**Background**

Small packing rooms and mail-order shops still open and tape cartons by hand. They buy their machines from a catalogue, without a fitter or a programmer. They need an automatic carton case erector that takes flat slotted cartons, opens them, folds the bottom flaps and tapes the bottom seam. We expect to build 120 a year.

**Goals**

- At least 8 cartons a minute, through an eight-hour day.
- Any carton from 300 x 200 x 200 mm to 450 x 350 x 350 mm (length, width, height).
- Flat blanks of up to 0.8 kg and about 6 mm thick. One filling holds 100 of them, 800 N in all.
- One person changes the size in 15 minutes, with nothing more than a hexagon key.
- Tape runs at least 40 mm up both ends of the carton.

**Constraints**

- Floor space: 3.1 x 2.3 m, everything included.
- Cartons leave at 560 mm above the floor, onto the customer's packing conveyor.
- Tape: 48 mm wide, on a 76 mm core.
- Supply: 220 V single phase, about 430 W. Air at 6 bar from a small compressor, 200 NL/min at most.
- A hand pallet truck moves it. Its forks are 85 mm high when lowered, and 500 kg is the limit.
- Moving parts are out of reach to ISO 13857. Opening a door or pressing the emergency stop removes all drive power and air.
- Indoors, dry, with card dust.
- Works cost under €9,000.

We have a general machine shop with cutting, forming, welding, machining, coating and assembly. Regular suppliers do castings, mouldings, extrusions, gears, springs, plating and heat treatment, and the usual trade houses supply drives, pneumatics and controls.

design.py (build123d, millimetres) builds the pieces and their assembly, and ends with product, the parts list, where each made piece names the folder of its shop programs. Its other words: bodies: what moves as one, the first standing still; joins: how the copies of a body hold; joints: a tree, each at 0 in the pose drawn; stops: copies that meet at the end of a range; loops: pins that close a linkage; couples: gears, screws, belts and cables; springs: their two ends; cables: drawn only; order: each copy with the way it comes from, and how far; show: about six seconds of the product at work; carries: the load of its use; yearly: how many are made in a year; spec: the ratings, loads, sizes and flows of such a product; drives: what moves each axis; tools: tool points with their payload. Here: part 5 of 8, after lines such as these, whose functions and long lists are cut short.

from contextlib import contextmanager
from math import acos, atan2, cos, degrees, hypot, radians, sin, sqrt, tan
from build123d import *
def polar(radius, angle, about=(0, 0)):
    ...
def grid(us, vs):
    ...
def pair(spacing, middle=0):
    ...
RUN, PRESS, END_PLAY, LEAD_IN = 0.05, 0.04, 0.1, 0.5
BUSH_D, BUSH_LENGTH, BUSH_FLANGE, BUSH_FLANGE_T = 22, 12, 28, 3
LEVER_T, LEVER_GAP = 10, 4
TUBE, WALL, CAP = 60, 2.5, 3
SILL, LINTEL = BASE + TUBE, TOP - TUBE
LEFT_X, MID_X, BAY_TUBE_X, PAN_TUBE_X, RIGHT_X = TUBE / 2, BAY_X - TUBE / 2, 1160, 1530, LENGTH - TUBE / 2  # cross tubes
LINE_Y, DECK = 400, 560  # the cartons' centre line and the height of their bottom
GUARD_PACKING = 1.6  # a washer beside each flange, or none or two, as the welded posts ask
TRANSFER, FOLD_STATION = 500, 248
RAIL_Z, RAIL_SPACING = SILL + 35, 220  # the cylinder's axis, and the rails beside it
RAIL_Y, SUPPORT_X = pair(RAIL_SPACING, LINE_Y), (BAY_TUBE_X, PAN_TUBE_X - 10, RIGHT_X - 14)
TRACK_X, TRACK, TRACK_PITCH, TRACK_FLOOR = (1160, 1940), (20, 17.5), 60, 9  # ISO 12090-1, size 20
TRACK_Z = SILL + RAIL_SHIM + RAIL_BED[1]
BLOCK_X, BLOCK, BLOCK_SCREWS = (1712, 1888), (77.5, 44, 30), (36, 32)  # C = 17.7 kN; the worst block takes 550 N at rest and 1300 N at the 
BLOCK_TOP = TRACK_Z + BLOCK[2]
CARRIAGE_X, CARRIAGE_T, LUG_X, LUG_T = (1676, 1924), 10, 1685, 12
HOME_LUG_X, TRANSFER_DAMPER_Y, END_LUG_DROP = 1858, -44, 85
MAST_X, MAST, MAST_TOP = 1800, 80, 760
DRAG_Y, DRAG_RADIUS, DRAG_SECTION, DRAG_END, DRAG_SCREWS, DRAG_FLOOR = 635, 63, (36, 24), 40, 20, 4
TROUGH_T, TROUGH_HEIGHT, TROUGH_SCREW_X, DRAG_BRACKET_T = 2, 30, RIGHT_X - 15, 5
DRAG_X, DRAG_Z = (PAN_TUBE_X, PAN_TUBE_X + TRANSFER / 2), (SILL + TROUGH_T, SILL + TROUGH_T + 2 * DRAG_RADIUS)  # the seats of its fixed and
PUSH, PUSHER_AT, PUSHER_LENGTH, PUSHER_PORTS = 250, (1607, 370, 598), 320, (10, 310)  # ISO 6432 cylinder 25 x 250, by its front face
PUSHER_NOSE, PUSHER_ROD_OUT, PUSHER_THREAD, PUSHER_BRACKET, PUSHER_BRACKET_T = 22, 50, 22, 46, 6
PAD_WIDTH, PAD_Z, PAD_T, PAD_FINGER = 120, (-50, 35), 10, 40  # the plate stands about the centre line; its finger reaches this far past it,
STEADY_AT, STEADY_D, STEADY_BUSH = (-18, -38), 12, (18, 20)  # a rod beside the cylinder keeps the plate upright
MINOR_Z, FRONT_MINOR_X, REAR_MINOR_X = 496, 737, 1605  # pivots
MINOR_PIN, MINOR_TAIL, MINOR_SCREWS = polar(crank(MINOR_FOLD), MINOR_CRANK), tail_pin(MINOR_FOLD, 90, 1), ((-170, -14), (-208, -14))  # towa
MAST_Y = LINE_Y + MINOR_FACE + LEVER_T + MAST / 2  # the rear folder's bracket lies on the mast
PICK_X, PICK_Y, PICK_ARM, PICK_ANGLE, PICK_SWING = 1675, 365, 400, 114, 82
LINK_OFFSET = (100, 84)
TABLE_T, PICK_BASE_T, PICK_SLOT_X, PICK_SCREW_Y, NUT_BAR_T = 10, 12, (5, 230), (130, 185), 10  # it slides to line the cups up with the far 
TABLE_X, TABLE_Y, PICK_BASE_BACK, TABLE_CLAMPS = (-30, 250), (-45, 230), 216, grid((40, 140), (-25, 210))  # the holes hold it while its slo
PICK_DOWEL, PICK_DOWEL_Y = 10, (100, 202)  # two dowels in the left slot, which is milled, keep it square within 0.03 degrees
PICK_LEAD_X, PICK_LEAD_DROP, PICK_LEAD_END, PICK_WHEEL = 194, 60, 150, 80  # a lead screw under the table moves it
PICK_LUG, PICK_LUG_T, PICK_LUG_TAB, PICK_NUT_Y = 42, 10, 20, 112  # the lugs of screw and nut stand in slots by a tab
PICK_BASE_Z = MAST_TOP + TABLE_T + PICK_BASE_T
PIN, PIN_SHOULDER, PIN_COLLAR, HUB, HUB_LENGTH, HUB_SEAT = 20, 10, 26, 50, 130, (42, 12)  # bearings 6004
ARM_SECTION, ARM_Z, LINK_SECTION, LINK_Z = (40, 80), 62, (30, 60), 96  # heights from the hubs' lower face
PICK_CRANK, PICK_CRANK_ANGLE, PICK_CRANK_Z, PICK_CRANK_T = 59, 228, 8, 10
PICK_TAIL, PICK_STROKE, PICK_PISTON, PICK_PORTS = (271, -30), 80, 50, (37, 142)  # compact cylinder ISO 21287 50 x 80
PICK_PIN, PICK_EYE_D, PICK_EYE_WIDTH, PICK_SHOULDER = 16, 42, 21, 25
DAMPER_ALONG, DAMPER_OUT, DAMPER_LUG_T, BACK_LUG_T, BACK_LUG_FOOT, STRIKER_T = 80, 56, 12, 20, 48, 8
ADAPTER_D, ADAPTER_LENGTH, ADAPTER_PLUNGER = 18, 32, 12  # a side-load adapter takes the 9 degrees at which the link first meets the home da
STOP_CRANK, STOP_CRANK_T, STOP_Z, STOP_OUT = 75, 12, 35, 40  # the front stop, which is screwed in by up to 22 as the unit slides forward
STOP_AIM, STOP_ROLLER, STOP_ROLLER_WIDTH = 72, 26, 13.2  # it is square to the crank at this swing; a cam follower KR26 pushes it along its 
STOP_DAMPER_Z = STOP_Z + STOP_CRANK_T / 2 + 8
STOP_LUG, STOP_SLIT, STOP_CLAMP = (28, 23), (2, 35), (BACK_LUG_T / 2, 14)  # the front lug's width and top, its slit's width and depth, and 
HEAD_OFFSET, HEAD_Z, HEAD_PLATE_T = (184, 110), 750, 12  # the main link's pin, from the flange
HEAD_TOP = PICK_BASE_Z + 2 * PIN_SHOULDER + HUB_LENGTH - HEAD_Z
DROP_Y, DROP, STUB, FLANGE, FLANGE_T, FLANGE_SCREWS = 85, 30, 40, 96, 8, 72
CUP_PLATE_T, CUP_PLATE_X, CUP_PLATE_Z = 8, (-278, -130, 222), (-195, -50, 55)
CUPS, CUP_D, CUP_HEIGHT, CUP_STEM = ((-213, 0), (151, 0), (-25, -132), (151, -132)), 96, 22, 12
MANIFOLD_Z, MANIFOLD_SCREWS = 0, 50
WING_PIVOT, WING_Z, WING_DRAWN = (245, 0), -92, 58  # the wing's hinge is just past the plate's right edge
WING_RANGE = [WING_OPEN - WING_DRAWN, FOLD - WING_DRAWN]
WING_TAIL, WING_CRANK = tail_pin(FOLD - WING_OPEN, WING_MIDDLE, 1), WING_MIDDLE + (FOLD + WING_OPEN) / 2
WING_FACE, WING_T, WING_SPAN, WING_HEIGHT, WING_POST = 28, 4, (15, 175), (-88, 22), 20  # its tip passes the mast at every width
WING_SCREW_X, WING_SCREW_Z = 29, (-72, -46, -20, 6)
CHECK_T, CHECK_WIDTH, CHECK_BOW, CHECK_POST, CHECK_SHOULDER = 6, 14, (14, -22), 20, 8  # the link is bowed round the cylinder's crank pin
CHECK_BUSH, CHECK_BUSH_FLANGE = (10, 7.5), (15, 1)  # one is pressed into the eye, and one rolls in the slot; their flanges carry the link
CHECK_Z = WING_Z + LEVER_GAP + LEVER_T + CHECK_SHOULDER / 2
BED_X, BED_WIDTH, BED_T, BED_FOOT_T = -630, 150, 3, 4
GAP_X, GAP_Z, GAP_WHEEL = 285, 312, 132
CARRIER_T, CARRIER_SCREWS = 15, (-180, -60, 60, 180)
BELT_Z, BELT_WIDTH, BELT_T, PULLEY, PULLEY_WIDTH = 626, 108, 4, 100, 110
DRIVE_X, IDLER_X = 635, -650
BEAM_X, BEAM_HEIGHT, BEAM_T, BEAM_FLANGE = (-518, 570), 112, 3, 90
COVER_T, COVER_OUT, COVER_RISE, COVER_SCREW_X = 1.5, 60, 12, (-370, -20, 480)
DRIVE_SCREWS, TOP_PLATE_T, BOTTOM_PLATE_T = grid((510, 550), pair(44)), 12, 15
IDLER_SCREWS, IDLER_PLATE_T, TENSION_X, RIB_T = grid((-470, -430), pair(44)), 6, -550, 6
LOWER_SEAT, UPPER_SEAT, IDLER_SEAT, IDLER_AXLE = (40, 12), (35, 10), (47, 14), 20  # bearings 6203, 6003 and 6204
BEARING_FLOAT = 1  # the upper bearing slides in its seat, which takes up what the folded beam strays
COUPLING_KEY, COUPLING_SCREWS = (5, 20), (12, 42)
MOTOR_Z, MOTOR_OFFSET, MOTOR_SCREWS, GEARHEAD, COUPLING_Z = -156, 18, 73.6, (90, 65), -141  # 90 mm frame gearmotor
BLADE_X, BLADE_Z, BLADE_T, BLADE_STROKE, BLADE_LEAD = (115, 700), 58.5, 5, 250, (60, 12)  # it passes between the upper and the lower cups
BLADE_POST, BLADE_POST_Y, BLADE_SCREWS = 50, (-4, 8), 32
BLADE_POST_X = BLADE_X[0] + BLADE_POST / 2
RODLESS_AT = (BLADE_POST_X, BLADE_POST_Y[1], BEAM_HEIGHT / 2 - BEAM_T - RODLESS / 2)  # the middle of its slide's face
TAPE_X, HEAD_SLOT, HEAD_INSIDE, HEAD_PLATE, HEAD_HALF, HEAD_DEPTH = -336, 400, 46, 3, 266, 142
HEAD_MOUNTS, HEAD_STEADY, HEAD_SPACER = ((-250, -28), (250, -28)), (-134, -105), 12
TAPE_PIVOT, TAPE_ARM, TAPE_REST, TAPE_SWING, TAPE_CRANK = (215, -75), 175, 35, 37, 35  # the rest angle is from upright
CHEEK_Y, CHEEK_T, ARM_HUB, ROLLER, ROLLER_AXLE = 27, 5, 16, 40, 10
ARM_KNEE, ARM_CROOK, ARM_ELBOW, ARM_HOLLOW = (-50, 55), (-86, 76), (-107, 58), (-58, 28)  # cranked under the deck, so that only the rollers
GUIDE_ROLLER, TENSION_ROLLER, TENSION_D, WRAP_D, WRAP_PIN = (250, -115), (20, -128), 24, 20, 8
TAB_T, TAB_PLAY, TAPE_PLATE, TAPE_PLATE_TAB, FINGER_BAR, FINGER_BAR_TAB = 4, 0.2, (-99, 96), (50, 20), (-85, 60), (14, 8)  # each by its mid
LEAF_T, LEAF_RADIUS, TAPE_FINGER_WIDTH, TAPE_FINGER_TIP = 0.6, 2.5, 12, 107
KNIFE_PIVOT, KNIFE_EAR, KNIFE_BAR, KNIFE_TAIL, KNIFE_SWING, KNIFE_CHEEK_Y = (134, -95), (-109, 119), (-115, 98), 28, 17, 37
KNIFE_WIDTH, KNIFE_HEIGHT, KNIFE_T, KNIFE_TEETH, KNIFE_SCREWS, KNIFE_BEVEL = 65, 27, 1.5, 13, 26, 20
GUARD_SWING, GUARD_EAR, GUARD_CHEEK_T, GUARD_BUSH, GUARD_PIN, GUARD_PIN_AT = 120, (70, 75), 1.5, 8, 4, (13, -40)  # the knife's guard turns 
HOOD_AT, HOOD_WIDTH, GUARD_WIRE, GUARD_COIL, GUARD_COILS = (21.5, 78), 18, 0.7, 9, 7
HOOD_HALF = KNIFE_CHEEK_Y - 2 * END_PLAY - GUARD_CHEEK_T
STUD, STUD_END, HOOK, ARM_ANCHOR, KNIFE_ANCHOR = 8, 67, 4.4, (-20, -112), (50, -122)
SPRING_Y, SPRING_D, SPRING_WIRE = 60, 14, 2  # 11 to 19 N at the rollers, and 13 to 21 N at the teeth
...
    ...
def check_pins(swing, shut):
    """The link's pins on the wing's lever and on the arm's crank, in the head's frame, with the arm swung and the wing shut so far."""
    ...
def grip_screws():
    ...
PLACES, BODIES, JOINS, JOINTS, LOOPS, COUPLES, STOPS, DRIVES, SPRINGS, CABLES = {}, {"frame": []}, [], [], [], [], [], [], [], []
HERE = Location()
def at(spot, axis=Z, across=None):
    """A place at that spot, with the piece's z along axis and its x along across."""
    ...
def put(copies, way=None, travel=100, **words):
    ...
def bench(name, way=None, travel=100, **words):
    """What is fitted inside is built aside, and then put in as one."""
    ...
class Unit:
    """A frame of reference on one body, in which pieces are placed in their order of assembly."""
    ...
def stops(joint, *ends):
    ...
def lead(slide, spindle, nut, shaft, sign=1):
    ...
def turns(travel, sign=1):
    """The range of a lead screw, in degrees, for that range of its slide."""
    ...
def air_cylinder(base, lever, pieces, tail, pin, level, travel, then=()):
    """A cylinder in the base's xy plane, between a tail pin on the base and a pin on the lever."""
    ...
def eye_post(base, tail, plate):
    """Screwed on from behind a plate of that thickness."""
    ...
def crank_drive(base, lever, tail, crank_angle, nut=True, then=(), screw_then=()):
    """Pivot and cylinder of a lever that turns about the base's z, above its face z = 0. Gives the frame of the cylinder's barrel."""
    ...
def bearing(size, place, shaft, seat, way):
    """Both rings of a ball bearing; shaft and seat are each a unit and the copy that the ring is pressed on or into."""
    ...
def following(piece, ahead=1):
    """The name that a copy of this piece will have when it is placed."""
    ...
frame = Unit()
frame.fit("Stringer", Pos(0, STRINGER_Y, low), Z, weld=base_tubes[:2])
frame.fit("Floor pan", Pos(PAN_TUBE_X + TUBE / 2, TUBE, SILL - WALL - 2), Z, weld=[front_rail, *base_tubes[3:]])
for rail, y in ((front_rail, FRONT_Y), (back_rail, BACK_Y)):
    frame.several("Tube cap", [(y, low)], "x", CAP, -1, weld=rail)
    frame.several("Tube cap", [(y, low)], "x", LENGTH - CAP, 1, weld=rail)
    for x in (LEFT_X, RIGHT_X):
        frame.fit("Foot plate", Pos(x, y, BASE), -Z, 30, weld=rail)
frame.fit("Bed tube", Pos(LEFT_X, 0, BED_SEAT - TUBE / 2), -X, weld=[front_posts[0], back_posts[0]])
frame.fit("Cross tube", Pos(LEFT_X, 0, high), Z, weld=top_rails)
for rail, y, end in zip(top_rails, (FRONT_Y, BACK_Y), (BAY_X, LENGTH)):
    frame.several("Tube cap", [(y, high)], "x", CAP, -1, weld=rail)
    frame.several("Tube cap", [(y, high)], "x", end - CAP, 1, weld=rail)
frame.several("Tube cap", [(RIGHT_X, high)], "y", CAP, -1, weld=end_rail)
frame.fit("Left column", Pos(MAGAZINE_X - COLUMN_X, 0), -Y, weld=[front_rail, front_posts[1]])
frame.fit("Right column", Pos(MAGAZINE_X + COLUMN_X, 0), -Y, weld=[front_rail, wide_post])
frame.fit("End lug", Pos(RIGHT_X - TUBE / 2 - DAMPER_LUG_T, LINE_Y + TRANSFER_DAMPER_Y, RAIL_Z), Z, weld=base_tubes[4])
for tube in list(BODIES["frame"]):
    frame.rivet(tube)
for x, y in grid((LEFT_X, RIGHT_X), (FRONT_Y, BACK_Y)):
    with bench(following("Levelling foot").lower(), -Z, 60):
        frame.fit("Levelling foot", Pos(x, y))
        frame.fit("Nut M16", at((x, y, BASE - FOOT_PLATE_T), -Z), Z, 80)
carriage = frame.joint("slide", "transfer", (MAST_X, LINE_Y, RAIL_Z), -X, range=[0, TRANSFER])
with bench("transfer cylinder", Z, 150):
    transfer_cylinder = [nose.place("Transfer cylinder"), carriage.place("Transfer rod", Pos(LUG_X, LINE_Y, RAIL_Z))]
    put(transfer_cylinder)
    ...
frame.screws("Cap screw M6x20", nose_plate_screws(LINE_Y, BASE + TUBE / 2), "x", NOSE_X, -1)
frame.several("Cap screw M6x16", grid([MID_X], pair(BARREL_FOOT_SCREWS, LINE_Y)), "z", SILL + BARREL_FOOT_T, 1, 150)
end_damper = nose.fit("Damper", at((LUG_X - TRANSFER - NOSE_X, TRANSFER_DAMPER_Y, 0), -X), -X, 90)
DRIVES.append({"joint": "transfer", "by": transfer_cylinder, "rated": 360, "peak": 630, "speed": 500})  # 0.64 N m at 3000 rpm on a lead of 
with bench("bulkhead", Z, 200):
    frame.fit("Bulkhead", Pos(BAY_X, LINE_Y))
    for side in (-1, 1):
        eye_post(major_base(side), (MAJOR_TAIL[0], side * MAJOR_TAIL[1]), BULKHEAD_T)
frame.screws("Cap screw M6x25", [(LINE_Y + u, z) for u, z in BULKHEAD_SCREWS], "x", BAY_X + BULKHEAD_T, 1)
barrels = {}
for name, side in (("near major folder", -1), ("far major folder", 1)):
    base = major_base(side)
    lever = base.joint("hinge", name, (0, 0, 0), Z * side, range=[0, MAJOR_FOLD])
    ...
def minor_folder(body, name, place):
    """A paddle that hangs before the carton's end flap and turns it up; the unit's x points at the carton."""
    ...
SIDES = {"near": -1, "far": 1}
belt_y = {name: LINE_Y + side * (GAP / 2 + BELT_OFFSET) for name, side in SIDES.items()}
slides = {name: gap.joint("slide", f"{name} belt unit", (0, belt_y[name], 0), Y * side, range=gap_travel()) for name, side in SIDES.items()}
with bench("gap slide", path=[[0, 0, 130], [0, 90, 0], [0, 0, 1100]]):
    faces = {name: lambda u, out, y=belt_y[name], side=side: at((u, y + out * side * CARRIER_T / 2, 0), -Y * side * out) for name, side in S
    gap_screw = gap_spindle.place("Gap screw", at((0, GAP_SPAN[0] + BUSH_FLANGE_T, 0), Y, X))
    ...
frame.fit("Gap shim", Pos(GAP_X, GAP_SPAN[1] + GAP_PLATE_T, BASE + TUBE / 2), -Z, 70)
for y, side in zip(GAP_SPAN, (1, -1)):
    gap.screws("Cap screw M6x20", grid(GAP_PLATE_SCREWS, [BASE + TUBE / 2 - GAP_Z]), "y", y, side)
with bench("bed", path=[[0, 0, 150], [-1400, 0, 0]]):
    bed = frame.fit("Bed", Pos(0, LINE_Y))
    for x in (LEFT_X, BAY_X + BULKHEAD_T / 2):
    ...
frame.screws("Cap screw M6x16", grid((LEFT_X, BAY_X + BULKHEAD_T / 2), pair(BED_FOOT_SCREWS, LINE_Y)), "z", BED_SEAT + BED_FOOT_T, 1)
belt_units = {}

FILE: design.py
for name, side in SIDES.items():
    unit = belt_units[name] = Unit(slides[name].body, Pos(0, belt_y[name], BELT_Z))
    half, drive_end, idler_end = BEAM_HEIGHT / 2, unit.inner(Pos(DRIVE_X, 0)), unit.inner(Pos(IDLER_X, 0))
    drive = drive_end.joint("hinge", f"{name} belt drive", (0, 0, 0), Z * -side)
    idler = idler_end.joint("hinge", f"{name} belt idler", (0, 0, 0), Z * -side)
    toward = -side  # the carton
    side_guide = unit.joint("slide", f"{name} side guide", (BLADE_POST_X, toward * RODLESS_AT[1], RODLESS_AT[2]), X, range=[0, BLADE_STROKE])
    handed, post_y = Rot(X=90 + 90 * side), toward * sum(BLADE_POST_Y) / 2
    with bench(f"{name} belt unit", path=[[0, 0, 330], [-1420, 0, 0]]):
        beam = unit.fit(f"{name.title()} belt beam")
        unit.fit("Beam rib", Pos(BEAM_X[0], 0), -X, weld=beam)
        unit.rivet(beam)
        guide_cylinder = [body.place(piece, Pos(BLADE_POST_X, toward * RODLESS_AT[1], RODLESS_AT[2]) * handed) for body, piece in ((unit, "Guide cylinder"), (side_guide, "Guide slide"))]
        put(guide_cylinder, Y * side)
        unit.screws("Button screw M5x12", rodless_screws(toward), "z", half, 1)
        side_guide.fit("Blade post", Pos(BLADE_POST_X, post_y, RODLESS_AT[2]), Z, 50)
        side_guide.screws("Cap screw M5x20", grid(pair(BLADE_SCREWS, BLADE_POST_X), [RODLESS_AT[2]]), "y", toward * BLADE_POST_Y[0], side)
        with bench(f"{name} drive", -Z, 150):
            shaft = drive.fit("Drive shaft")
            drive.fit("Drive key", Pos(X=drive_keyways()[0][2]), X, 20, press=shaft)
            pulley = drive.fit("Drive pulley", HERE, Z, 130, press=shaft)
            with bench(f"{name} motor seat", -Z, 60):
                plate = drive_end.fit("Lower bearing plate", Pos(Z=-half))
                drive_end.several("Motor pillar", motor_screws(), "z", -half - BOTTOM_PLATE_T, -1)
                drive_end.screws("Countersunk screw M8x30", motor_screws(), "z", -half, 1)
                bearing(6203, Pos(Z=-half - LOWER_SEAT[1]), (drive, shaft), (drive_end, plate), Z)
        unit.screws("Cap screw M6x25", DRIVE_SCREWS, "z", -half - BOTTOM_PLATE_T, -1)
        put([drive.place("Bearing 6003 inner", Pos(Z=half - BEARING_FLOAT), press=shaft), drive_end.place("Bearing 6003 outer", Pos(Z=half - BEARING_FLOAT))], Z, 30)
        drive_end.fit("Upper bearing plate", Pos(Z=half), Z, 30)
        unit.screws("Countersunk screw M6x25", DRIVE_SCREWS, "z", half + TOP_PLATE_T, 1)
        floor, level = drive_keyways()[1][2:]
        drive.fit("Coupling key", Pos(floor, 0, level), X, 8, press=shaft)
        drive.fit("Coupling", Pos(Z=COUPLING_Z), -Z, 80)
        motor = [drive_end.place("Gearmotor", Pos(Z=MOTOR_Z)), drive.place("Gearmotor shaft", Pos(Z=MOTOR_Z))]
        put(motor, -Z, 60)
        drive_end.screws("Cap screw M8x80", motor_screws(), "z", MOTOR_Z - GEARHEAD[1], -1)
        drive.screws("Set screw M6x10", grid([0], [COUPLING_Z + z for z in COUPLING_SCREWS]), "x", floor + COUPLING_KEY[0] + 10, 1)
        with bench(f"{name} idler", -X, 150):
            wheel = idler.fit("Idler pulley")
            bearing(6204, Pos(Z=-PULLEY_WIDTH / 2), (idler_end, following("Idler axle")), (idler, wheel), -Z)
            axle = idler_end.fit("Idler axle", HERE, Z, 130)
            bearing(6204, Pos(Z=PULLEY_WIDTH / 2 - IDLER_SEAT[1]), (idler_end, axle), (idler, wheel), Z)
            unit.fit("Idler plate", Pos(Z=-half - IDLER_PLATE_T), -Z)
            unit.fit("Tension block", Pos(TENSION_X, 0), Z, 130)
            unit.screws("Hexagon bolt M8x55", CENTRE, "x", BEAM_X[0] - 5.3, 1)  # screwed out, its head jacks the idler off the rib
            unit.fit("Idler plate", Pos(Z=half), Z)
            for way in (-1, 1):
                idler_end.screws("Button screw M8x16", CENTRE, "z", way * (half + IDLER_PLATE_T), way)
                unit.screws("Button screw M6x16", [(TENSION_X, 0)], "z", way * (half + IDLER_PLATE_T), way)
        for way in (-1, 1):
            unit.screws("Button screw M6x16", IDLER_SCREWS, "z", way * (half + IDLER_PLATE_T), way)
        belt = unit.fit("Side belt", HERE, Z, 140)
    unit.screws("Cap screw M6x16", grid([GAP_X + u for u in CARRIER_SCREWS], [0]), "z", BEAM_T - half, 1)
    side_guide.fit("Side guide", Pos(Z=BLADE_Z + BLADE_T / 2) * handed, Z, 30)
    side_guide.screws("Button screw M5x16", grid(pair(BLADE_SCREWS, BLADE_POST_X), [post_y]), "z", BLADE_Z + BLADE_T, 1)
    unit.several("Cover post", cover_screws(), "z", half, 1)
    unit.fit(f"{name.title()} belt cover", HERE, Z, 140)
    unit.screws("Button screw M5x25", cover_screws(), "z", half + COVER_RISE + COVER_T, 1)
    COUPLES.append({"follows": idler.body, "drive": drive.body, "between": [pulley, wheel], "belt": belt})
    DRIVES.append({"joint": drive.body, "by": motor, "rated": 11, "peak": 14, "speed": 336})  # 90 W at 1400 rpm through 25:1
    DRIVES.append({"joint": side_guide.body, "by": guide_cylinder, "rated": 55, "peak": 68, "speed": 650})  # a 12 mm piston at 6 bar
    stops(side_guide.body, (0, *guide_cylinder), (BLADE_STROKE, *guide_cylinder))

# ---- Tape head
tape = frame.inner(Pos(TAPE_X, LINE_Y, DECK))
on_y = lambda spot, level, side=1: at(point("y", spot, level), Y * side)
buffing_pivot = (-TAPE_PIVOT[0], TAPE_PIVOT[1])
applying = tape.joint("hinge", "applying arm", point("y", TAPE_PIVOT, 0), -Y)
buffing = tape.joint("hinge", "buffing arm", point("y", buffing_pivot, 0), Y, range=[0, TAPE_SWING])
knife = tape.joint("hinge", "knife arm", point("y", KNIFE_PIVOT, 0), -Y, range=[0, KNIFE_SWING])
cheek_face = CHEEK_Y + CHEEK_T
arm_link = buffing.joint("hinge", "tape link", point("y", link_pins()[1], -cheek_face), Y)
arm_link.loop(applying, point("y", link_pins()[0], -cheek_face), Y)


def buffer(side):
    seat = tape.inner(on_y(knife_buffer(), side * HEAD_INSIDE, -side))
    with bench(following("Knife buffer").lower(), seat.way(Z), 30):
        seat.fit("Buffer stud")
        ring = seat.fit("Knife buffer", HERE, -Z, 20)
    seat.several("Packing washer", CENTRE, "z", -HEAD_PLATE, -1)
    seat.screws("Button screw M6x16", CENTRE, "z", -HEAD_PLATE - GUARD_PACKING, -1)
    return ring


# The screws of the arms, the link and the knife are set with thread locker.
with bench("tape head", path=[[0, 0, -100], [-620, 0, 0]]):
    far_plate = tape.fit("Far head plate", Pos(0, HEAD_INSIDE))
    tape.several("Clinch nut M5", [ARM_ANCHOR, KNIFE_ANCHOR], "y", HEAD_INSIDE, -1, press=far_plate)
    far_buffer = buffer(1)
    tape.several("Head spacer", [*head_spacers(), *HEAD_MOUNTS], "y", HEAD_INSIDE, -1)
    tape.several("Tension axle", [TENSION_ROLLER], "y", HEAD_INSIDE, -1)
    tape.screws("Button screw M6x12", head_screws(), "y", HEAD_INSIDE + HEAD_PLATE, 1)
    rest_buffer = tape.fit("Arm buffer", on_y(arm_buffer(), HEAD_INSIDE, -1), -Y)
    tape.fit("Roll arm", Pos(ROLL_AT[0], HEAD_INSIDE - ROLL_ARM_T, ROLL_AT[1]) * Rot(Y=-ROLL_ARM_LEAN), -Y, 120)
    tape.screws("Button screw M6x10", roll_arm_screws(), "y", HEAD_INSIDE + HEAD_PLATE, 1)
    for piece, spot in (("Guide roller", GUIDE_ROLLER), ("Tension roller", TENSION_ROLLER)):
        tape.joint("hinge", piece.lower(), point("y", spot, 0), Y).fit(piece, on_y(spot, HEAD_INSIDE - 2 * END_PLAY, -1), -Y)
    knife_arm = knife.inner(Pos(point("y", KNIFE_PIVOT, 0)))
    knife_bar = knife_arm.inner(Pos(point("y", KNIFE_BAR, 0)))
    knife_guard = knife_bar.joint("hinge", "knife guard", (0, 0, 0), -Y, range=[0, GUARD_SWING])
    bar_end, guard_pins = KNIFE_CHEEK_Y - GUARD_BUSH, []

    def knife_side(side, hub):
        with bench(following("Knife cheek").lower(), Y * side, 20):
            cheek = knife_arm.fit("Knife cheek", Pos(0, side * (KNIFE_CHEEK_Y + CHEEK_T / 2)), press=hub)
            guard_pins.extend(knife_bar.several("Guard pin", [polar(*GUARD_PIN_AT)], "y", side * (KNIFE_CHEEK_Y + CHEEK_T), -side, 12, press=cheek))
        knife_bar.screws("Button screw M5x20", CENTRE, "y", side * (KNIFE_CHEEK_Y + CHEEK_T), side)
        return cheek

    with bench("knife arm", -Y):
        knife_bar.fit("Knife bar")
        knife_bar.fit("Knife", at((6, 0, 0), X, Y), X, 20)
        knife_bar.screws("Button screw M5x10", grid(pair(KNIFE_SCREWS), [0]), "x", 6 + KNIFE_T, 1)
        guard_spring = knife_bar.fit("Guard spring", Pos(0, bar_end + END_PLAY), Y, 20)
        with bench("knife guard", knife_bar.way(point("y", polar(1, 135), 0)), 60):
            hood = knife_guard.fit("Knife hood", at(point("y", on_hood(0), 0), point("y", polar(1, HOOD_AT[1]), 0), point("y", polar(1, HOOD_AT[1] - 90), 0)))
            guard_cheeks = [knife_guard.fit("Guard cheek", Pos(0, side * (HOOD_HALF + GUARD_CHEEK_T / 2)), Y * side, 20, weld=hood) for side in (-1, 1)]
        for side in (-1, 1):
            knife_bar.several("Guard bush", CENTRE, "y", side * bar_end, side, 20)
        hub = knife_arm.fit("Knife hub", at((0, 0, 0), Y), X)
        knife_cheeks = [knife_side(side, hub) for side in (-1, 1)]
    (blade_leg, hood_leg), coil_y = guard_legs(), (bar_end + END_PLAY + GUARD_WIRE, bar_end + END_PLAY + GUARD_COILS * GUARD_WIRE)
    SPRINGS.append({"copy": guard_spring, "from": [knife.body, tuple(knife_bar.point(point("y", polar(*blade_leg), coil_y[0])))],
                    "to": [knife_guard.body, tuple(knife_bar.point(point("y", polar(*hood_leg), coil_y[1])))]})
    for body, place in ((applying, Pos(point("y", TAPE_PIVOT, 0))), (buffing, Pos(point("y", buffing_pivot, 0)) * Rot(Z=180))):
        swing = body.inner(place)
        roller = swing.joint("hinge", body.body.replace("arm", "roller"), point("y", roller_spot(), 0), Y)
        with bench(body.body, -Y):
            hub = swing.fit("Arm hub", at((0, 0, 0), Y))
            pressed = [hub]
            cheek = swing.fit("Arm cheek", Pos(0, CHEEK_Y + CHEEK_T / 2), Y, 30, press=hub)
            swing.fit("Roller axle", on_y(roller_spot(), -CHEEK_Y), -Y)
            roller.fit("Press roller", on_y(roller_spot(), 2 * END_PLAY - CHEEK_Y), -Y)
            if body is applying:
                pressed.append(swing.fit("Wrap pin", on_y(ARM_ELBOW, -cheek_face), -Y, press=cheek))
                swing.joint("hinge", "wrap roller", point("y", ARM_ELBOW, 0), Y).fit("Wrap roller", on_y(ARM_ELBOW, 2 * END_PLAY - CHEEK_Y), -Y)
                swing.fit("Tape plate", Pos(point("y", TAPE_PLATE, 0)), -Y)
                with bench("tape finger", -Y):
                    swing.fit("Finger bar", Pos(point("y", FINGER_BAR, 0)))
                    swing.fit("Tape finger", HERE, X, 30)
                    swing.screws("Button screw M4x6", [(0, FINGER_BAR[1])], "x", FINGER_BAR[0] + TAB_T / 2 + LEAF_T, 1)
            swing.fit("Arm cheek", Pos(0, -CHEEK_Y - CHEEK_T / 2), -Y, 30, press=pressed)
            for side in (-1, 1):
                swing.screws("Button screw M5x12", [roller_spot()], "y", side * cheek_face, side)
    arm_link.fit("Arm link", Pos(0, -cheek_face - 3.2), (point("y", link_pins()[1], 0) - point("y", link_pins()[0], 0)).normalized(), 520)
    for body, pin in zip((applying, buffing), link_pins()):
        body.fit("Link bush", on_y(pin, -cheek_face, -1), -Y, 30)
        body.screws("Button screw M5x10", [pin], "y", -cheek_face - 4.6, -1)
    with bench("near head plate", -Y):
        near_plate = tape.fit("Near head plate", Pos(0, -HEAD_INSIDE - HEAD_PLATE))
        tape.several("Clinch nut M5", [HEAD_STEADY], "y", -HEAD_INSIDE, 1, press=near_plate)
        buffer(-1)
    tape.screws("Button screw M6x12", head_screws(), "y", -HEAD_INSIDE - HEAD_PLATE, -1)
    studs = {}
    for body, piece, spot, level, length in ((buffing, "Long spring stud", link_pins()[1], cheek_face, 40), (knife, "Spring stud", knife_tail(), KNIFE_CHEEK_Y + CHEEK_T, 30),
                                             (tape, "Anchor stud", ARM_ANCHOR, HEAD_INSIDE + HEAD_PLATE, 25), (tape, "Anchor stud", KNIFE_ANCHOR, HEAD_INSIDE + HEAD_PLATE, 25)):
        studs[body.body] = body.fit(piece, on_y(spot, level), Y, 40)
        body.screws(f"Button screw M5x{length}", [spot], "y", STUD_END, 1)
    for piece, body, anchor, hook in (("Arm spring", buffing, ARM_ANCHOR, link_pins()[1]), ("Knife spring", knife, KNIFE_ANCHOR, knife_tail())):
        start, end = point("y", anchor, SPRING_Y), point("y", hook, SPRING_Y)
        way = (end - start).normalized()
        spring = tape.fit(piece, at(start + way * HOOK, way, Y), Y, 30)
        SPRINGS.append({"copy": spring, "from": ["frame", tuple(tape.point(start + way * HOOK))], "to": [body.body, tuple(tape.point(end - way * HOOK))]})
for side in (-1, 1):
    for spot in HEAD_MOUNTS:
        put([tape.place("Head mount", on_y(spot, side * (HEAD_INSIDE + HEAD_PLATE), side))], path=tape.path(X * spot[0] / 8, -Z * 120))
    tape.screws("Button screw M6x40", HEAD_MOUNTS, "y", side * BED_WIDTH / 2, side)
tape.fit("Head mount", on_y(HEAD_STEADY, -HEAD_INSIDE - HEAD_PLATE, -1), -Z, 60)
tape.screws("Button screw M5x35", [HEAD_STEADY], "y", -BED_WIDTH / 2, -1)
stops("knife guard", (0, guard_cheeks[0], guard_pins[0]), (GUARD_SWING, guard_cheeks[0], guard_pins[0]))
stops("buffing arm", (0, cheek, rest_buffer), (TAPE_SWING, studs["buffing arm"], far_plate))
stops("knife arm", (0, knife_cheeks[1], far_buffer), (KNIFE_SWING, studs["knife arm"], far_plate))
reel = tape.inner(on_y(ROLL_AT, HEAD_INSIDE - ROLL_ARM_T, -1))
drum = reel.joint("hinge", "tape drum", (0, 0, 0), Z, holds_by=[following("Brake disc"), following("Tape drum")])
reel.fit("Drum axle", HERE, Z)
reel.screws("Button screw M6x20", CENTRE, "z", -ROLL_ARM_T, -1)
reel.fit("Drum stud", Pos(Z=DRUM_AXLE + DRUM_STUD[0] - DRUM_STUD[1]), Z, 30)  # set with thread locker
reel.fit("Brake disc", HERE, Z)
with bench("tape drum", reel.way(Z)):
    drum.fit("Tape drum", Pos(Z=BRAKE_T))
    core_spring = drum.fit("Core spring", Pos(Z=BRAKE_T), Z, 45)
    drum.screws("Button screw M4x8", grip_screws(), "z", BRAKE_T + DRUM_LENGTH + LEAF_T, 1)
spring_seat = BRAKE_T + DRUM_LENGTH - DRUM_RECESS[1] + BRAKE_WASHER_T
reel.fit("Brake washer", Pos(Z=spring_seat - BRAKE_WASHER_T), Z)
brake_spring = reel.fit("Brake spring", Pos(Z=spring_seat), Z)
reel.fit("Spring washer", Pos(Z=spring_seat + BRAKE_FITTED), Z)
reel.fit("Brake nut", Pos(Z=spring_seat + BRAKE_FITTED + 1.6), Z, 30)
SPRINGS.append({"copy": brake_spring, "from": ["frame", tuple(reel.point(0, 0, spring_seat + BRAKE_FITTED))], "to": [drum.body, tuple(reel.point(0, 0, spring_seat))]})
drum.fit("Tape roll", Pos(Z=HEAD_INSIDE - ROLL_ARM_T - TAPE_WIDTH / 2), Z, clamp=core_spring)

# ---- Cabinet, valves and air
cabinet = frame.inner(Pos(CABINET_X, CABINET_Y, SILL))


def glands(spots, axis, outside, thickness, side):
    cabinet.several("Cable gland", spots, axis, outside, side)
    cabinet.several("Gland nut", spots, axis, outside - side * thickness, -side, 20)


def earth_stud(spot, outside, side):
    """Gives the lug, which points down."""
    seat, stack = cabinet.inner(at(point("y", spot, outside - side * CABINET_T), Y * -side, -Z)), 0
    seat.several("Earth stud", CENTRE, "z", -CABINET_T, -1)
    for piece, thickness in (("Earth washer", EARTH_WASHER_T), ("Earth nut", EARTH_NUT_T), ("Earth lug", LUG_TONGUE), ("Earth washer", EARTH_WASHER_T), ("Earth nut", EARTH_NUT_T)):
        seat.fit(piece, Pos(Z=stack), Z, 40)
        stack += thickness
    return seat.inner(Pos(Z=EARTH_WASHER_T + EARTH_NUT_T))


with bench("cabinet", X, 1300):
    case = cabinet.fit("Cabinet")
    cabinet.several("Clinch nut M5", lid_screws() + strip_screws(), "y", CABINET_DEPTH - CABINET_T, -1, 10, press=case)
    cabinet.several("Clinch nut M5", island_screws(FRAME_VALVES, FRAME_ISLAND), "y", CABINET_T, 1, 10, press=case)
    cabinet.fit("Cabinet left end", Pos(X=-1.5), -X, weld=case)
    right_end = cabinet.fit("Cabinet right end", Pos(X=CABINET_LENGTH - 1.5), X, weld=case)
    cabinet.several("Clinch nut M5", air_unit_screws(), "x", CABINET_LENGTH - 1.5, -1, 10, press=right_end)
    glands(LEFT_GLANDS, "x", -1.5, 1.5, -1)
    glands(FRONT_GLANDS, "y", 0, CABINET_T, -1)
    glands([MAINS_AT, AIR_GLAND_AT], "x", CABINET_LENGTH, 1.5, 1)
    cabinet.several("Isolator", [ISOLATOR_AT], "x", CABINET_LENGTH, 1, 60)
    cabinet.several("Button nut", [ISOLATOR_AT], "x", CABINET_LENGTH - 1.5, -1, 60)
    cabinet.several("Air unit", [AIR_UNIT_AT], "x", CABINET_LENGTH, 1)
    cabinet.screws("Cap screw M5x20", air_unit_screws(), "x", CABINET_LENGTH + 12, 1)
    cabinet_lug = earth_stud(EARTH_AT, 0, -1)
    cabinet.several("Frame valves", [FRAME_ISLAND], "y", 0, -1, 30)
    cabinet.screws("Cap screw M5x30", island_screws(FRAME_VALVES, FRAME_ISLAND), "y", -22, -1)
    cabinet.several("Cover post", PANEL_SCREWS, "y", CABINET_T, 1, 260)
    panel = cabinet.inner(Pos(0, CABINET_T + COVER_RISE))
    with bench("mounting panel", Y, 260):
        board = panel.fit("Mounting panel")
        panel.several("Clinch nut M5", PANEL_SCREWS, "y", PANEL_T, 1, press=board)
        panel.several("Clinch nut M5", grid(DIN_SCREW_X, DIN_Z), "y", 0, -1, press=board)
        din_rails = [panel.fit("DIN rail", Pos(0, PANEL_T, z), Y) for z in DIN_Z]
        panel.screws("Button screw M5x8", grid(DIN_SCREW_X, DIN_Z), "y", PANEL_T + 1, 1)
        for row, x, name in sorted((row, x, name) for name, (row, places, *_) in DEVICES.items() for x in (places if isinstance(places, tuple) else [places])):
            panel.fit(name, Pos(x, PANEL_T, DIN_Z[row]), X, 640, clamp=din_rails[row])
    cabinet.screws("Button screw M5x20", PANEL_SCREWS, "y", 0, -1)
    put([cabinet.place("Cabinet strip", Pos(x + LID_WIDTH + 1, CABINET_DEPTH)) for x in LID_X], Y, 20)
    cabinet.screws("Button screw M5x8", strip_screws(), "y", CABINET_DEPTH + CABINET_T, 1)
frame.several("Button screw M6x12", grid((BAY_TUBE_X, PAN_TUBE_X), CABINET_SCREW_Y), "z", SILL + CABINET_T, 1)
frame.several("Earth washer", [(PAN_TUBE_X, FRAME_EARTH_Y)], "z", SILL, 1)
frame_lug = frame.inner(Pos(PAN_TUBE_X, FRAME_EARTH_Y, SILL + EARTH_WASHER_T))
frame_lug.fit("Earth lug", HERE, Z, 40)
frame_lug.screws("Hexagon bolt M6x12", CENTRE, "z", LUG_TONGUE, 1)
lid_lugs = []
for x in LID_X:
    with bench(following("Cabinet lid").lower(), Y, 150):
        cabinet.fit("Cabinet lid", Pos(x, CABINET_DEPTH))
        lid_lugs.append(earth_stud((x + LID_EARTH[0], LID_EARTH[1]), CABINET_DEPTH + CABINET_T, 1))
cabinet.screws("Button screw M5x8", lid_screws(), "y", CABINET_DEPTH + CABINET_T, 1)
frame.fit("Mains plug", at((*PLUG_AT, 25), Y), Z)

# ---- Carriage, with the rear minor folder and the pusher
for y in RAIL_Y:
    supports = grid(SUPPORT_X, [y])
    frame.several("Rail shim", supports, "z", SILL, 1)
    frame.fit("Rail bed", Pos(0, y, TRACK_Z), Z)
    frame.floating_screws("Cap screw M6x35", supports, TRACK_Z, Z * 100, -X * 60)
    frame.fit("Transfer rail", Pos(0, y, TRACK_Z), Z)
    frame.screws("Cap screw M5x20", track_screws(y), "z", TRACK_Z + TRACK_FLOOR, 1)
    for x in BLOCK_X[::-1]:
        carriage.fit("Carriage block", Pos(x, y, TRACK_Z), -X, x - TRACK_X[0] + BLOCK[0])
pick_lead = carriage.inner(Pos(PICK_X + PICK_LEAD_X, PICK_Y, MAST_TOP + TABLE_T - PICK_LEAD_DROP))
pusher_base = carriage.inner(Pos(*PUSHER_AT))
pusher = pusher_base.joint("slide", "pusher", (0, 0, 0), -X, range=[0, PUSH])
with bench("carriage", path=[[0, 0, 80], [-120, 0, 0], [0, 0, 1100]]):
    deck = carriage.fit("Carriage plate", Pos(Z=BLOCK_TOP))
    lugs = [carriage.fit("Carriage lug", Pos(x, LINE_Y, RAIL_Z), -Z, weld=deck) for x in (LUG_X, HOME_LUG_X)]
    mast = carriage.fit("Mast", Pos(MAST_X, MAST_Y), Z, weld=deck)
    table = carriage.fit("Pick table", Pos(PICK_X, PICK_Y, MAST_TOP), Z, weld=mast)
    screw_lug = pick_lead.fit("Screw lug", Pos(0, TABLE_Y[0]), -Z, 30, weld=table)
    pusher_bracket = pusher_base.fit("Pusher bracket", HERE, -Y, weld=mast)
    carriage.fit("Chain bracket", Pos(DRAG_X[1], DRAG_Y, DRAG_Z[1]), Z, weld=deck)
    carriage.rivet(mast)
    pick_lead.bush(at((0, TABLE_Y[0] + PICK_LUG_T, 0), -Y), screw_lug)
    with bench("rear minor unit", -Y, 200):
        rear_minor = minor_folder(carriage, "rear minor folder", Pos(REAR_MINOR_X, LINE_Y, MINOR_Z) * Rot(Z=180))
    rear_minor.screws("Cap screw M6x20", MINOR_SCREWS, "z", 0, 1)
    carriage.several("Carriage valves", [CARRIAGE_ISLAND], "z", BLOCK_TOP + CARRIAGE_T, 1, 60)
    carriage.screws("Cap screw M5x30", island_screws(CARRIAGE_VALVES, CARRIAGE_ISLAND), "z", BLOCK_TOP + CARRIAGE_T + 22, 1)
    carriage.several("Ejector", [(MAST_X, EJECTOR_Z)], "y", MAST_Y - MAST / 2, -1)
    carriage.screws("Cap screw M4x30", grid(pair(EJECTOR_SCREWS, MAST_X), [EJECTOR_Z]), "y", MAST_Y - MAST / 2 - 20, -1)
    pusher_base.fit("Steady bush", at((-PUSHER_BRACKET_T, *STEADY_AT), X), -X, 30, press=pusher_bracket)
    pusher_cylinder = [pusher_base.place("Pusher cylinder"), pusher.place("Pusher rod")]
    put(pusher_cylinder, path=[[70, 0, 0], [0, -150, 0]])
    pusher_base.several("Nose nut", CENTRE, "x", -PUSHER_BRACKET_T, -1, 60)
    pusher.several("Pad nut", CENTRE, "x", PAD_T - PUSHER_ROD_OUT + 5, -1)
    pusher.fit("Pusher pad", Pos(X=-PUSHER_ROD_OUT), -X, 30)
    pusher.several("Steady rod", [STEADY_AT], "x", PAD_T - PUSHER_ROD_OUT, 1, 70)
    pusher.screws("Countersunk screw M6x20", [STEADY_AT], "x", -PUSHER_ROD_OUT, -1)
for y, side in zip(RAIL_Y, (-1, 1)):
    carriage.screws("Cap screw M5x16", block_screws([y]), "z", BLOCK_TOP + CARRIAGE_T, 1, Y * side * 150)
home_damper = frame.several("Damper", [(LINE_Y + TRANSFER_DAMPER_Y, RAIL_Z)], "x", HOME_LUG_X + LUG_T, 1, 120)[0]
frame.several("Damper nut", [(LINE_Y + TRANSFER_DAMPER_Y, RAIL_Z)], "x", RIGHT_X - TUBE / 2, 1)
frame.fit("Trough", Pos(0, DRAG_Y, SILL), Z, 40)
frame.screws("Button screw M5x12", [(TROUGH_SCREW_X, DRAG_Y)], "z", SILL + TROUGH_T, 1)
for body, x, z, length in zip((frame, carriage), DRAG_X, DRAG_Z, (16, 12)):
    body.fit("Energy chain end", Pos(x, DRAG_Y, z), Z, 40)
    body.screws(f"Countersunk screw M5x{length}", grid(pair(DRAG_SCREWS, x), [DRAG_Y]), "z", z + DRAG_FLOOR, 1)
stops("transfer", (0, lugs[1], home_damper), (TRANSFER, lugs[0], end_damper))
DRIVES.append({"joint": "pusher", "by": pusher_cylinder, "rated": 200, "peak": 245, "speed": 450})  # the annulus of a 25 mm piston at 6 bar

# ---- Pick unit
pick_base = carriage.inner(Pos(PICK_X, PICK_Y, PICK_BASE_Z)).joint("slide", "pick unit", (0, 0, 0), Y, range=gap_travel(), holds_by=["Nut bar-1", table])
pick_spindle = pick_lead.joint("hinge", "pick unit screw", (0, 0, 0), Y, range=turns(gap_travel()), holds_by=["Pick nut-1", "Pick screw-1"])
pick_nut_seat = Unit(pick_base.body, pick_lead.origin * Pos(0, PICK_NUT_Y))
arm = pick_base.joint("hinge", "pick arm", (0, 0, 0), Z, range=[0, PICK_SWING], after={"wing": WING_RANGE[0]})
link = pick_base.joint("hinge", "guide link", (*LINK_OFFSET, 0), Z)
wrist = polar(PICK_ARM, PICK_ANGLE)

head = arm.joint("hinge", "cup head", (*wrist, 0), Z).inner(Pos(wrist[0] - HEAD_OFFSET[0], wrist[1] - HEAD_OFFSET[1], HEAD_Z - PICK_BASE_Z))
head.loop(link, (*head_pins()[1], HEAD_TOP), Z)
along_link = pick_base.inner(Pos(*LINK_OFFSET) * Rot(Z=PICK_ANGLE))
damper = along_link.inner(Pos(DAMPER_ALONG, 0, PIN_SHOULDER + LINK_Z) * Rot(Z=-90))
front_stop = along_link.inner(Rot(Z=STOP_AIM) * Pos(1 - STOP_CRANK, 0, STOP_DAMPER_Z) * Rot(Z=-90))
wing_base = head.inner(Pos(*WING_PIVOT, WING_Z))
wing = wing_base.joint("hinge", "wing", (0, 0, 0), -Z, range=WING_RANGE, after={"pick arm": 0})
blade = wing.inner(Rot(Z=-WING_DRAWN))
with bench("pick unit", path=[[0, 0, 100], [-60, 0, 0], [0, 0, 530]]):
    plinth = pick_base.fit("Pick base")
    pick_base.fit("Tail post", Pos(*PICK_TAIL), Z, weld=plinth)
    damper.fit("Back lug", Pos(X=DAMPER_OUT), Z, weld=plinth)
    front_lug = front_stop.fit("Front lug", Pos(X=STOP_OUT), Z, weld=plinth)
    pick_nut_seat.fit("Nut lug", HERE, -Z, 30, weld=plinth)
    pick_base.several("Pick dowel", grid(PICK_SLOT_X[:1], PICK_DOWEL_Y), "z", 0, -1, 25, press=plinth)
    fixed_pins = pick_base.several("Pivot pin", [(0, 0), LINK_OFFSET], "z", 0, 1)
    pick_base.screws("Countersunk screw M10x25", [(0, 0), LINK_OFFSET], "z", -PICK_BASE_T, -1)
    link_tubes = {}
    for k, (body, root, piece, height) in ((1, (link, LINK_OFFSET, "Guide link", LINK_Z)), (0, (arm, (0, 0), "Main link", ARM_Z))):
        beam = body.inner(Pos(*root, PIN_SHOULDER) * Rot(Z=PICK_ANGLE))
        with bench(body.body, Z, 150):
            link_tubes[piece] = beam.fit(piece, Pos(Z=height))
            hubs = [beam.fit("Pivot hub", Pos(X=x), way, weld=link_tubes[piece]) for x, way in ((0, -X), (PICK_ARM, X))]
            if body is arm:
                beam.fit("Pick crank", Pos(Z=PICK_CRANK_Z), -Z, weld=hubs[0])
                under_hub = beam.inner(Pos(PICK_ARM, 0, HEAD_Z + CHECK_Z + CHECK_SHOULDER / 2 + LEVER_T - PICK_BASE_Z - PIN_SHOULDER))
                check_post = under_hub.fit("Check post", Pos(0, -(HUB + CHECK_POST) / 2), -Y, weld=hubs[1])
                under_hub.fit("Check crank", HERE, -Z, weld=check_post)
            else:
                beam.fit("Stop crank", Pos(Z=STOP_Z - PIN_SHOULDER), -Z, weld=hubs[0])
                striker = beam.fit("Striker", Pos(DAMPER_ALONG, -LINK_SECTION[0] / 2, LINK_Z) * Rot(Z=-90), -Y, weld=link_tubes[piece])
                crank_face = beam.inner(Pos(-STOP_CRANK, 0, STOP_Z - PIN_SHOULDER + STOP_CRANK_T / 2))
                stop_roller = crank_face.joint("hinge", "stop roller", (0, 0, 0), Z).place("Stop roller")
                put([crank_face.place("Roller stud"), stop_roller], Z, 30)
                crank_face.several("Roller nut", CENTRE, "z", -STOP_CRANK_T, -1, 15)
            for x, hub, body_of_pin, pin in ((0, hubs[0], pick_base, fixed_pins[k]), (PICK_ARM, hubs[1], head, following("Pivot pin", k + 1))):
                on_pin = beam.inner(HERE, body_of_pin.body)
                bearing(6004, Pos(X=x), (on_pin, pin), (beam, hub), -Z)
                on_pin.fit("Bearing spacer", Pos(x, 0, HUB_SEAT[1]), Z, HUB_LENGTH)
                bearing(6004, Pos(x, 0, HUB_LENGTH - HUB_SEAT[1]), (on_pin, pin), (beam, hub), Z)
    pick_base.several("Pin cap", [(0, 0), LINK_OFFSET], "z", PIN_SHOULDER + HUB_LENGTH, 1)
    pick_base.screws("Cap screw M8x25", [(0, 0), LINK_OFFSET], "z", PIN_SHOULDER + HUB_LENGTH + 14, 1)
    crank_pin, eye_face = polar(PICK_CRANK, PICK_CRANK_ANGLE), PIN_SHOULDER + PICK_CRANK_Z + PICK_CRANK_T
    pick_base.fit("Eye washer", Pos(*PICK_TAIL, eye_face + END_PLAY), Z, 30)
    arm.fit("Eye washer", Pos(*crank_pin, eye_face + END_PLAY), Z, 30)
    pick_cylinder, barrels["pick arm"] = air_cylinder(pick_base, arm, ("Pick cylinder", "Pick rod"), PICK_TAIL, crank_pin, eye_face + PICK_SHOULDER - PICK_EYE_WIDTH / 2 - END_PLAY, 160)
    pick_base.fit("Eye screw", Pos(*PICK_TAIL, eye_face), Z, 47)
    arm.fit("Eye screw", Pos(*crank_pin, eye_face), Z, 47)
    home_tip, front_tip = LINK_SECTION[0] / 2 + STRIKER_T, STOP_CRANK * sin(radians(PICK_SWING - STOP_AIM)) + STOP_ROLLER / 2
    adapter = damper.fit("Damper adapter", at((home_tip, 0, 0), X), Z, 50)
    damper.several("Damper", CENTRE, "x", home_tip + ADAPTER_PLUNGER, 1, 90)
    damper.several("Damper nut", CENTRE, "x", DAMPER_OUT + BACK_LUG_T, 1, 60)
    front_damper = front_stop.several("Damper", CENTRE, "x", front_tip, 1, 90, clamp=front_lug)[0]
    front_stop.screws("Cap screw M8x25", [(STOP_OUT + STOP_CLAMP[0], STOP_CLAMP[1])], "y", -STOP_LUG[0] / 2, -1)
    with bench("cup head", path=[[0, 0, 145], [0, -300, 0]]):
        post = head.fit("Drop post", Pos(0, DROP_Y))
        head.fit("Head plate", Pos(Z=HEAD_TOP), Z, weld=post)
        wing_base.fit("Wing bracket", HERE, -Z, weld=post)
        stub = head.fit("Head stub", at((0, -CUP_PLATE_T, 0), Y), -Y, weld=post)
        head.fit("Head flange", HERE, -Y, weld=stub)
        eye_post(wing_base, WING_TAIL, LEVER_T)
        head.fit("Vacuum manifold", Pos(0, DROP_Y + DROP / 2, MANIFOLD_Z), Y)
        head.screws("Cap screw M4x25", grid([0], pair(MANIFOLD_SCREWS, MANIFOLD_Z)), "y", DROP_Y + DROP / 2 + 18, 1)
        head.several("Pivot pin", head_pins(), "z", HEAD_TOP, -1)
        head.screws("Countersunk screw M10x25", head_pins(), "z", HEAD_TOP + HEAD_PLATE_T, 1)
    head.several("Pin cap", head_pins(), "z", HEAD_TOP - PIN_SHOULDER - HUB_LENGTH, -1)
    head.screws("Cap screw M8x25", head_pins(), "z", HEAD_TOP - PIN_SHOULDER - HUB_LENGTH - 14, -1)
    with bench("wing", Z, 35):
        wing_lever = blade.fit("Wing lever")
        blade.fit("Wing post", Pos(WING_SCREW_X, WING_T + WING_POST / 2 - WING_FACE), -Y, weld=wing_lever)
        blade.fit("Pivot bush", HERE, -Z, 30, press=wing_lever)
    lever_pin, arm_pin = (pin + Z * CHECK_Z for pin in check_pins(0, WING_DRAWN))
    on_wing, on_arm, along = head.inner(HERE, wing.body), head.inner(HERE, arm.body), (arm_pin - lever_pin).normalized()
    check_bush = on_arm.joint("hinge", "check bush", arm_pin, Z)
    check_link = check_bush.joint("slide", "check link", arm_pin, along)
    check_link.loop(on_wing, lever_pin, Z)
    eye = check_link.inner(at(lever_pin + Z * (2 * END_PLAY - CHECK_SHOULDER / 2), Z, along))
    with bench("check link", X, 60):
        check_strap = eye.fit("Check link", Pos(Z=CHECK_BUSH_FLANGE[1]))
        eye.fit("Check bush", HERE, -Z, 15, press=check_strap)
    check_bush.fit("Check bush", Pos(arm_pin + Z * (END_PLAY - CHECK_SHOULDER / 2)), -Z, 15)
    for body, pin, side in ((on_wing, lever_pin, 1), (on_arm, arm_pin, -1)):
        body.fit("Check screw", at(pin - Z * side * CHECK_SHOULDER / 2, Z * side), Z * side, 25)
    barrels["wing"] = crank_drive(wing_base, wing, WING_TAIL, WING_CRANK - WING_DRAWN, then=(X * 60, -Y * 200), screw_then=(Y * 250,))
    with bench("cup plate", -Y, 60):
        cup_plate = head.fit("Cup plate")
        head.several("Suction cup", CUPS, "y", -CUP_PLATE_T, -1)
        head.several("Cup nut", CUPS, "y", 0, 1)
    head.screws("Black button screw M8x16", flange_screws(), "y", -CUP_PLATE_T, -1)
blade.fit("Wing", Pos(0, -WING_FACE), -Y, 250)
blade.screws("Countersunk screw M5x12", grid([WING_SCREW_X], WING_SCREW_Z), "y", -WING_FACE, -1)
put([pick_base.place("Nut bar", Pos(x, 0, -PICK_BASE_T - TABLE_T)) for x in PICK_SLOT_X], -Z, 20)
slot_screws = pick_base.screws("Cap screw M8x30", grid(PICK_SLOT_X, PICK_SCREW_Y), "z", 0, 1)
nut_place = at((0, PICK_LUG_T, 0), -Y, Z)
pick_screw = pick_spindle.place("Pick screw", at((0, TABLE_Y[0] + PICK_LUG_T + BUSH_FLANGE_T, 0), Y, -X))
pick_nut = pick_nut_seat.place("Pick nut", nut_place)
put([pick_screw, pick_nut], Y, 220)
pick_nut_seat.nut_screws(nut_place)
pick_spindle.hub("Pick handwheel", at((0, TABLE_Y[0] + PICK_LUG_T - BUSH_LENGTH - END_PLAY, 0), -Y, -X))
lead(pick_base, pick_spindle, pick_nut, pick_screw)
stops("pick unit", *[(end, copy, table) for end, copy in zip(gap_travel(), slot_screws[2:])])
stops("pick arm", (0, striker, adapter), (PICK_SWING, stop_roller, front_damper))
DRIVES.append({"joint": "pick arm", "by": pick_cylinder, "rated": 40, "peak": 46, "speed": 90})  # 1060 N at 6 bar on the crank at 42 degrees

# ---- Magazine
lift = frame.joint("slide", "magazine", (MAGAZINE_X - COLUMN_AXIS_X, COLUMN_SHAFT_Y, SHOE_Z[0]), Z, range=list(LIFT))
magazine = lift.inner(Pos(MAGAZINE_X, MOUTH_Y, MOUTH_Z) * Rot(X=-SLOPE))
width_travel = [BLANK_LEAST - BLANK_WIDTH, BLANK_MOST - BLANK_WIDTH]
right_rail = magazine.joint("slide", "magazine rail", (0, WIDTH_SHAFT_V, WIDTH_Z), X, range=width_travel).inner(Pos(X=RAIL_X + BLANK_WIDTH))
width_spindle = magazine.joint("hinge", "magazine width screw", (0, WIDTH_SCREW_V, WIDTH_Z), X, range=turns(width_travel), holds_by=["Width nut-1", "Width screw-1"])
feed = [MAGAZINE_TUBE[0] - MAGAZINE_LENGTH - (SLIDER_V - SLIDER_LENGTH / 2 - 14), -MAGAZINE_TUBE[0] - BUFFER_T - (SLIDER_V + SLIDER_LENGTH / 2)]
follower = magazine.joint("slide", "follower", (FOLLOWER_X, SLIDER_V, ROD_Z), Y, range=feed, after={"follower latch": LATCH_LIFT}, holds_by="load").inner(Pos(X=FOLLOWER_X))
upright = follower.inner(Pos(0, FOLLOWER_V) * Rot(X=SLOPE))
latch_face = (GUSSETS + GUSSET_T) / 2
latch = follower.joint("hinge", "follower latch", (latch_face, *LATCH_PIVOT), -X, range=[0, LATCH_LIFT])


def lift_shoe(slide, side, z):
    with bench(following("Lift shoe").lower(), -Z, 160):
        shoe = slide.fit("Lift shoe", at((0, 0, z + SHOE_T / 2), Z * -side, X * -side))
        slide.fit("Shoe bush", Pos(0, COLUMN_SHAFT_Y, z), Z * -side, 50, press=shoe)
    lift.fit("Shoe shim", Pos(MAGAZINE_X + side * (MAGAZINE_HALF + CHEEK_PLATE_T + SHOE_SHIM / 2), 0, z + SHOE_T / 2), -Y)
    lift.several("Cap screw M8x25", shoe_screws(z), "x", MAGAZINE_X + side * MAGAZINE_HALF, -side, 60)
    return shoe
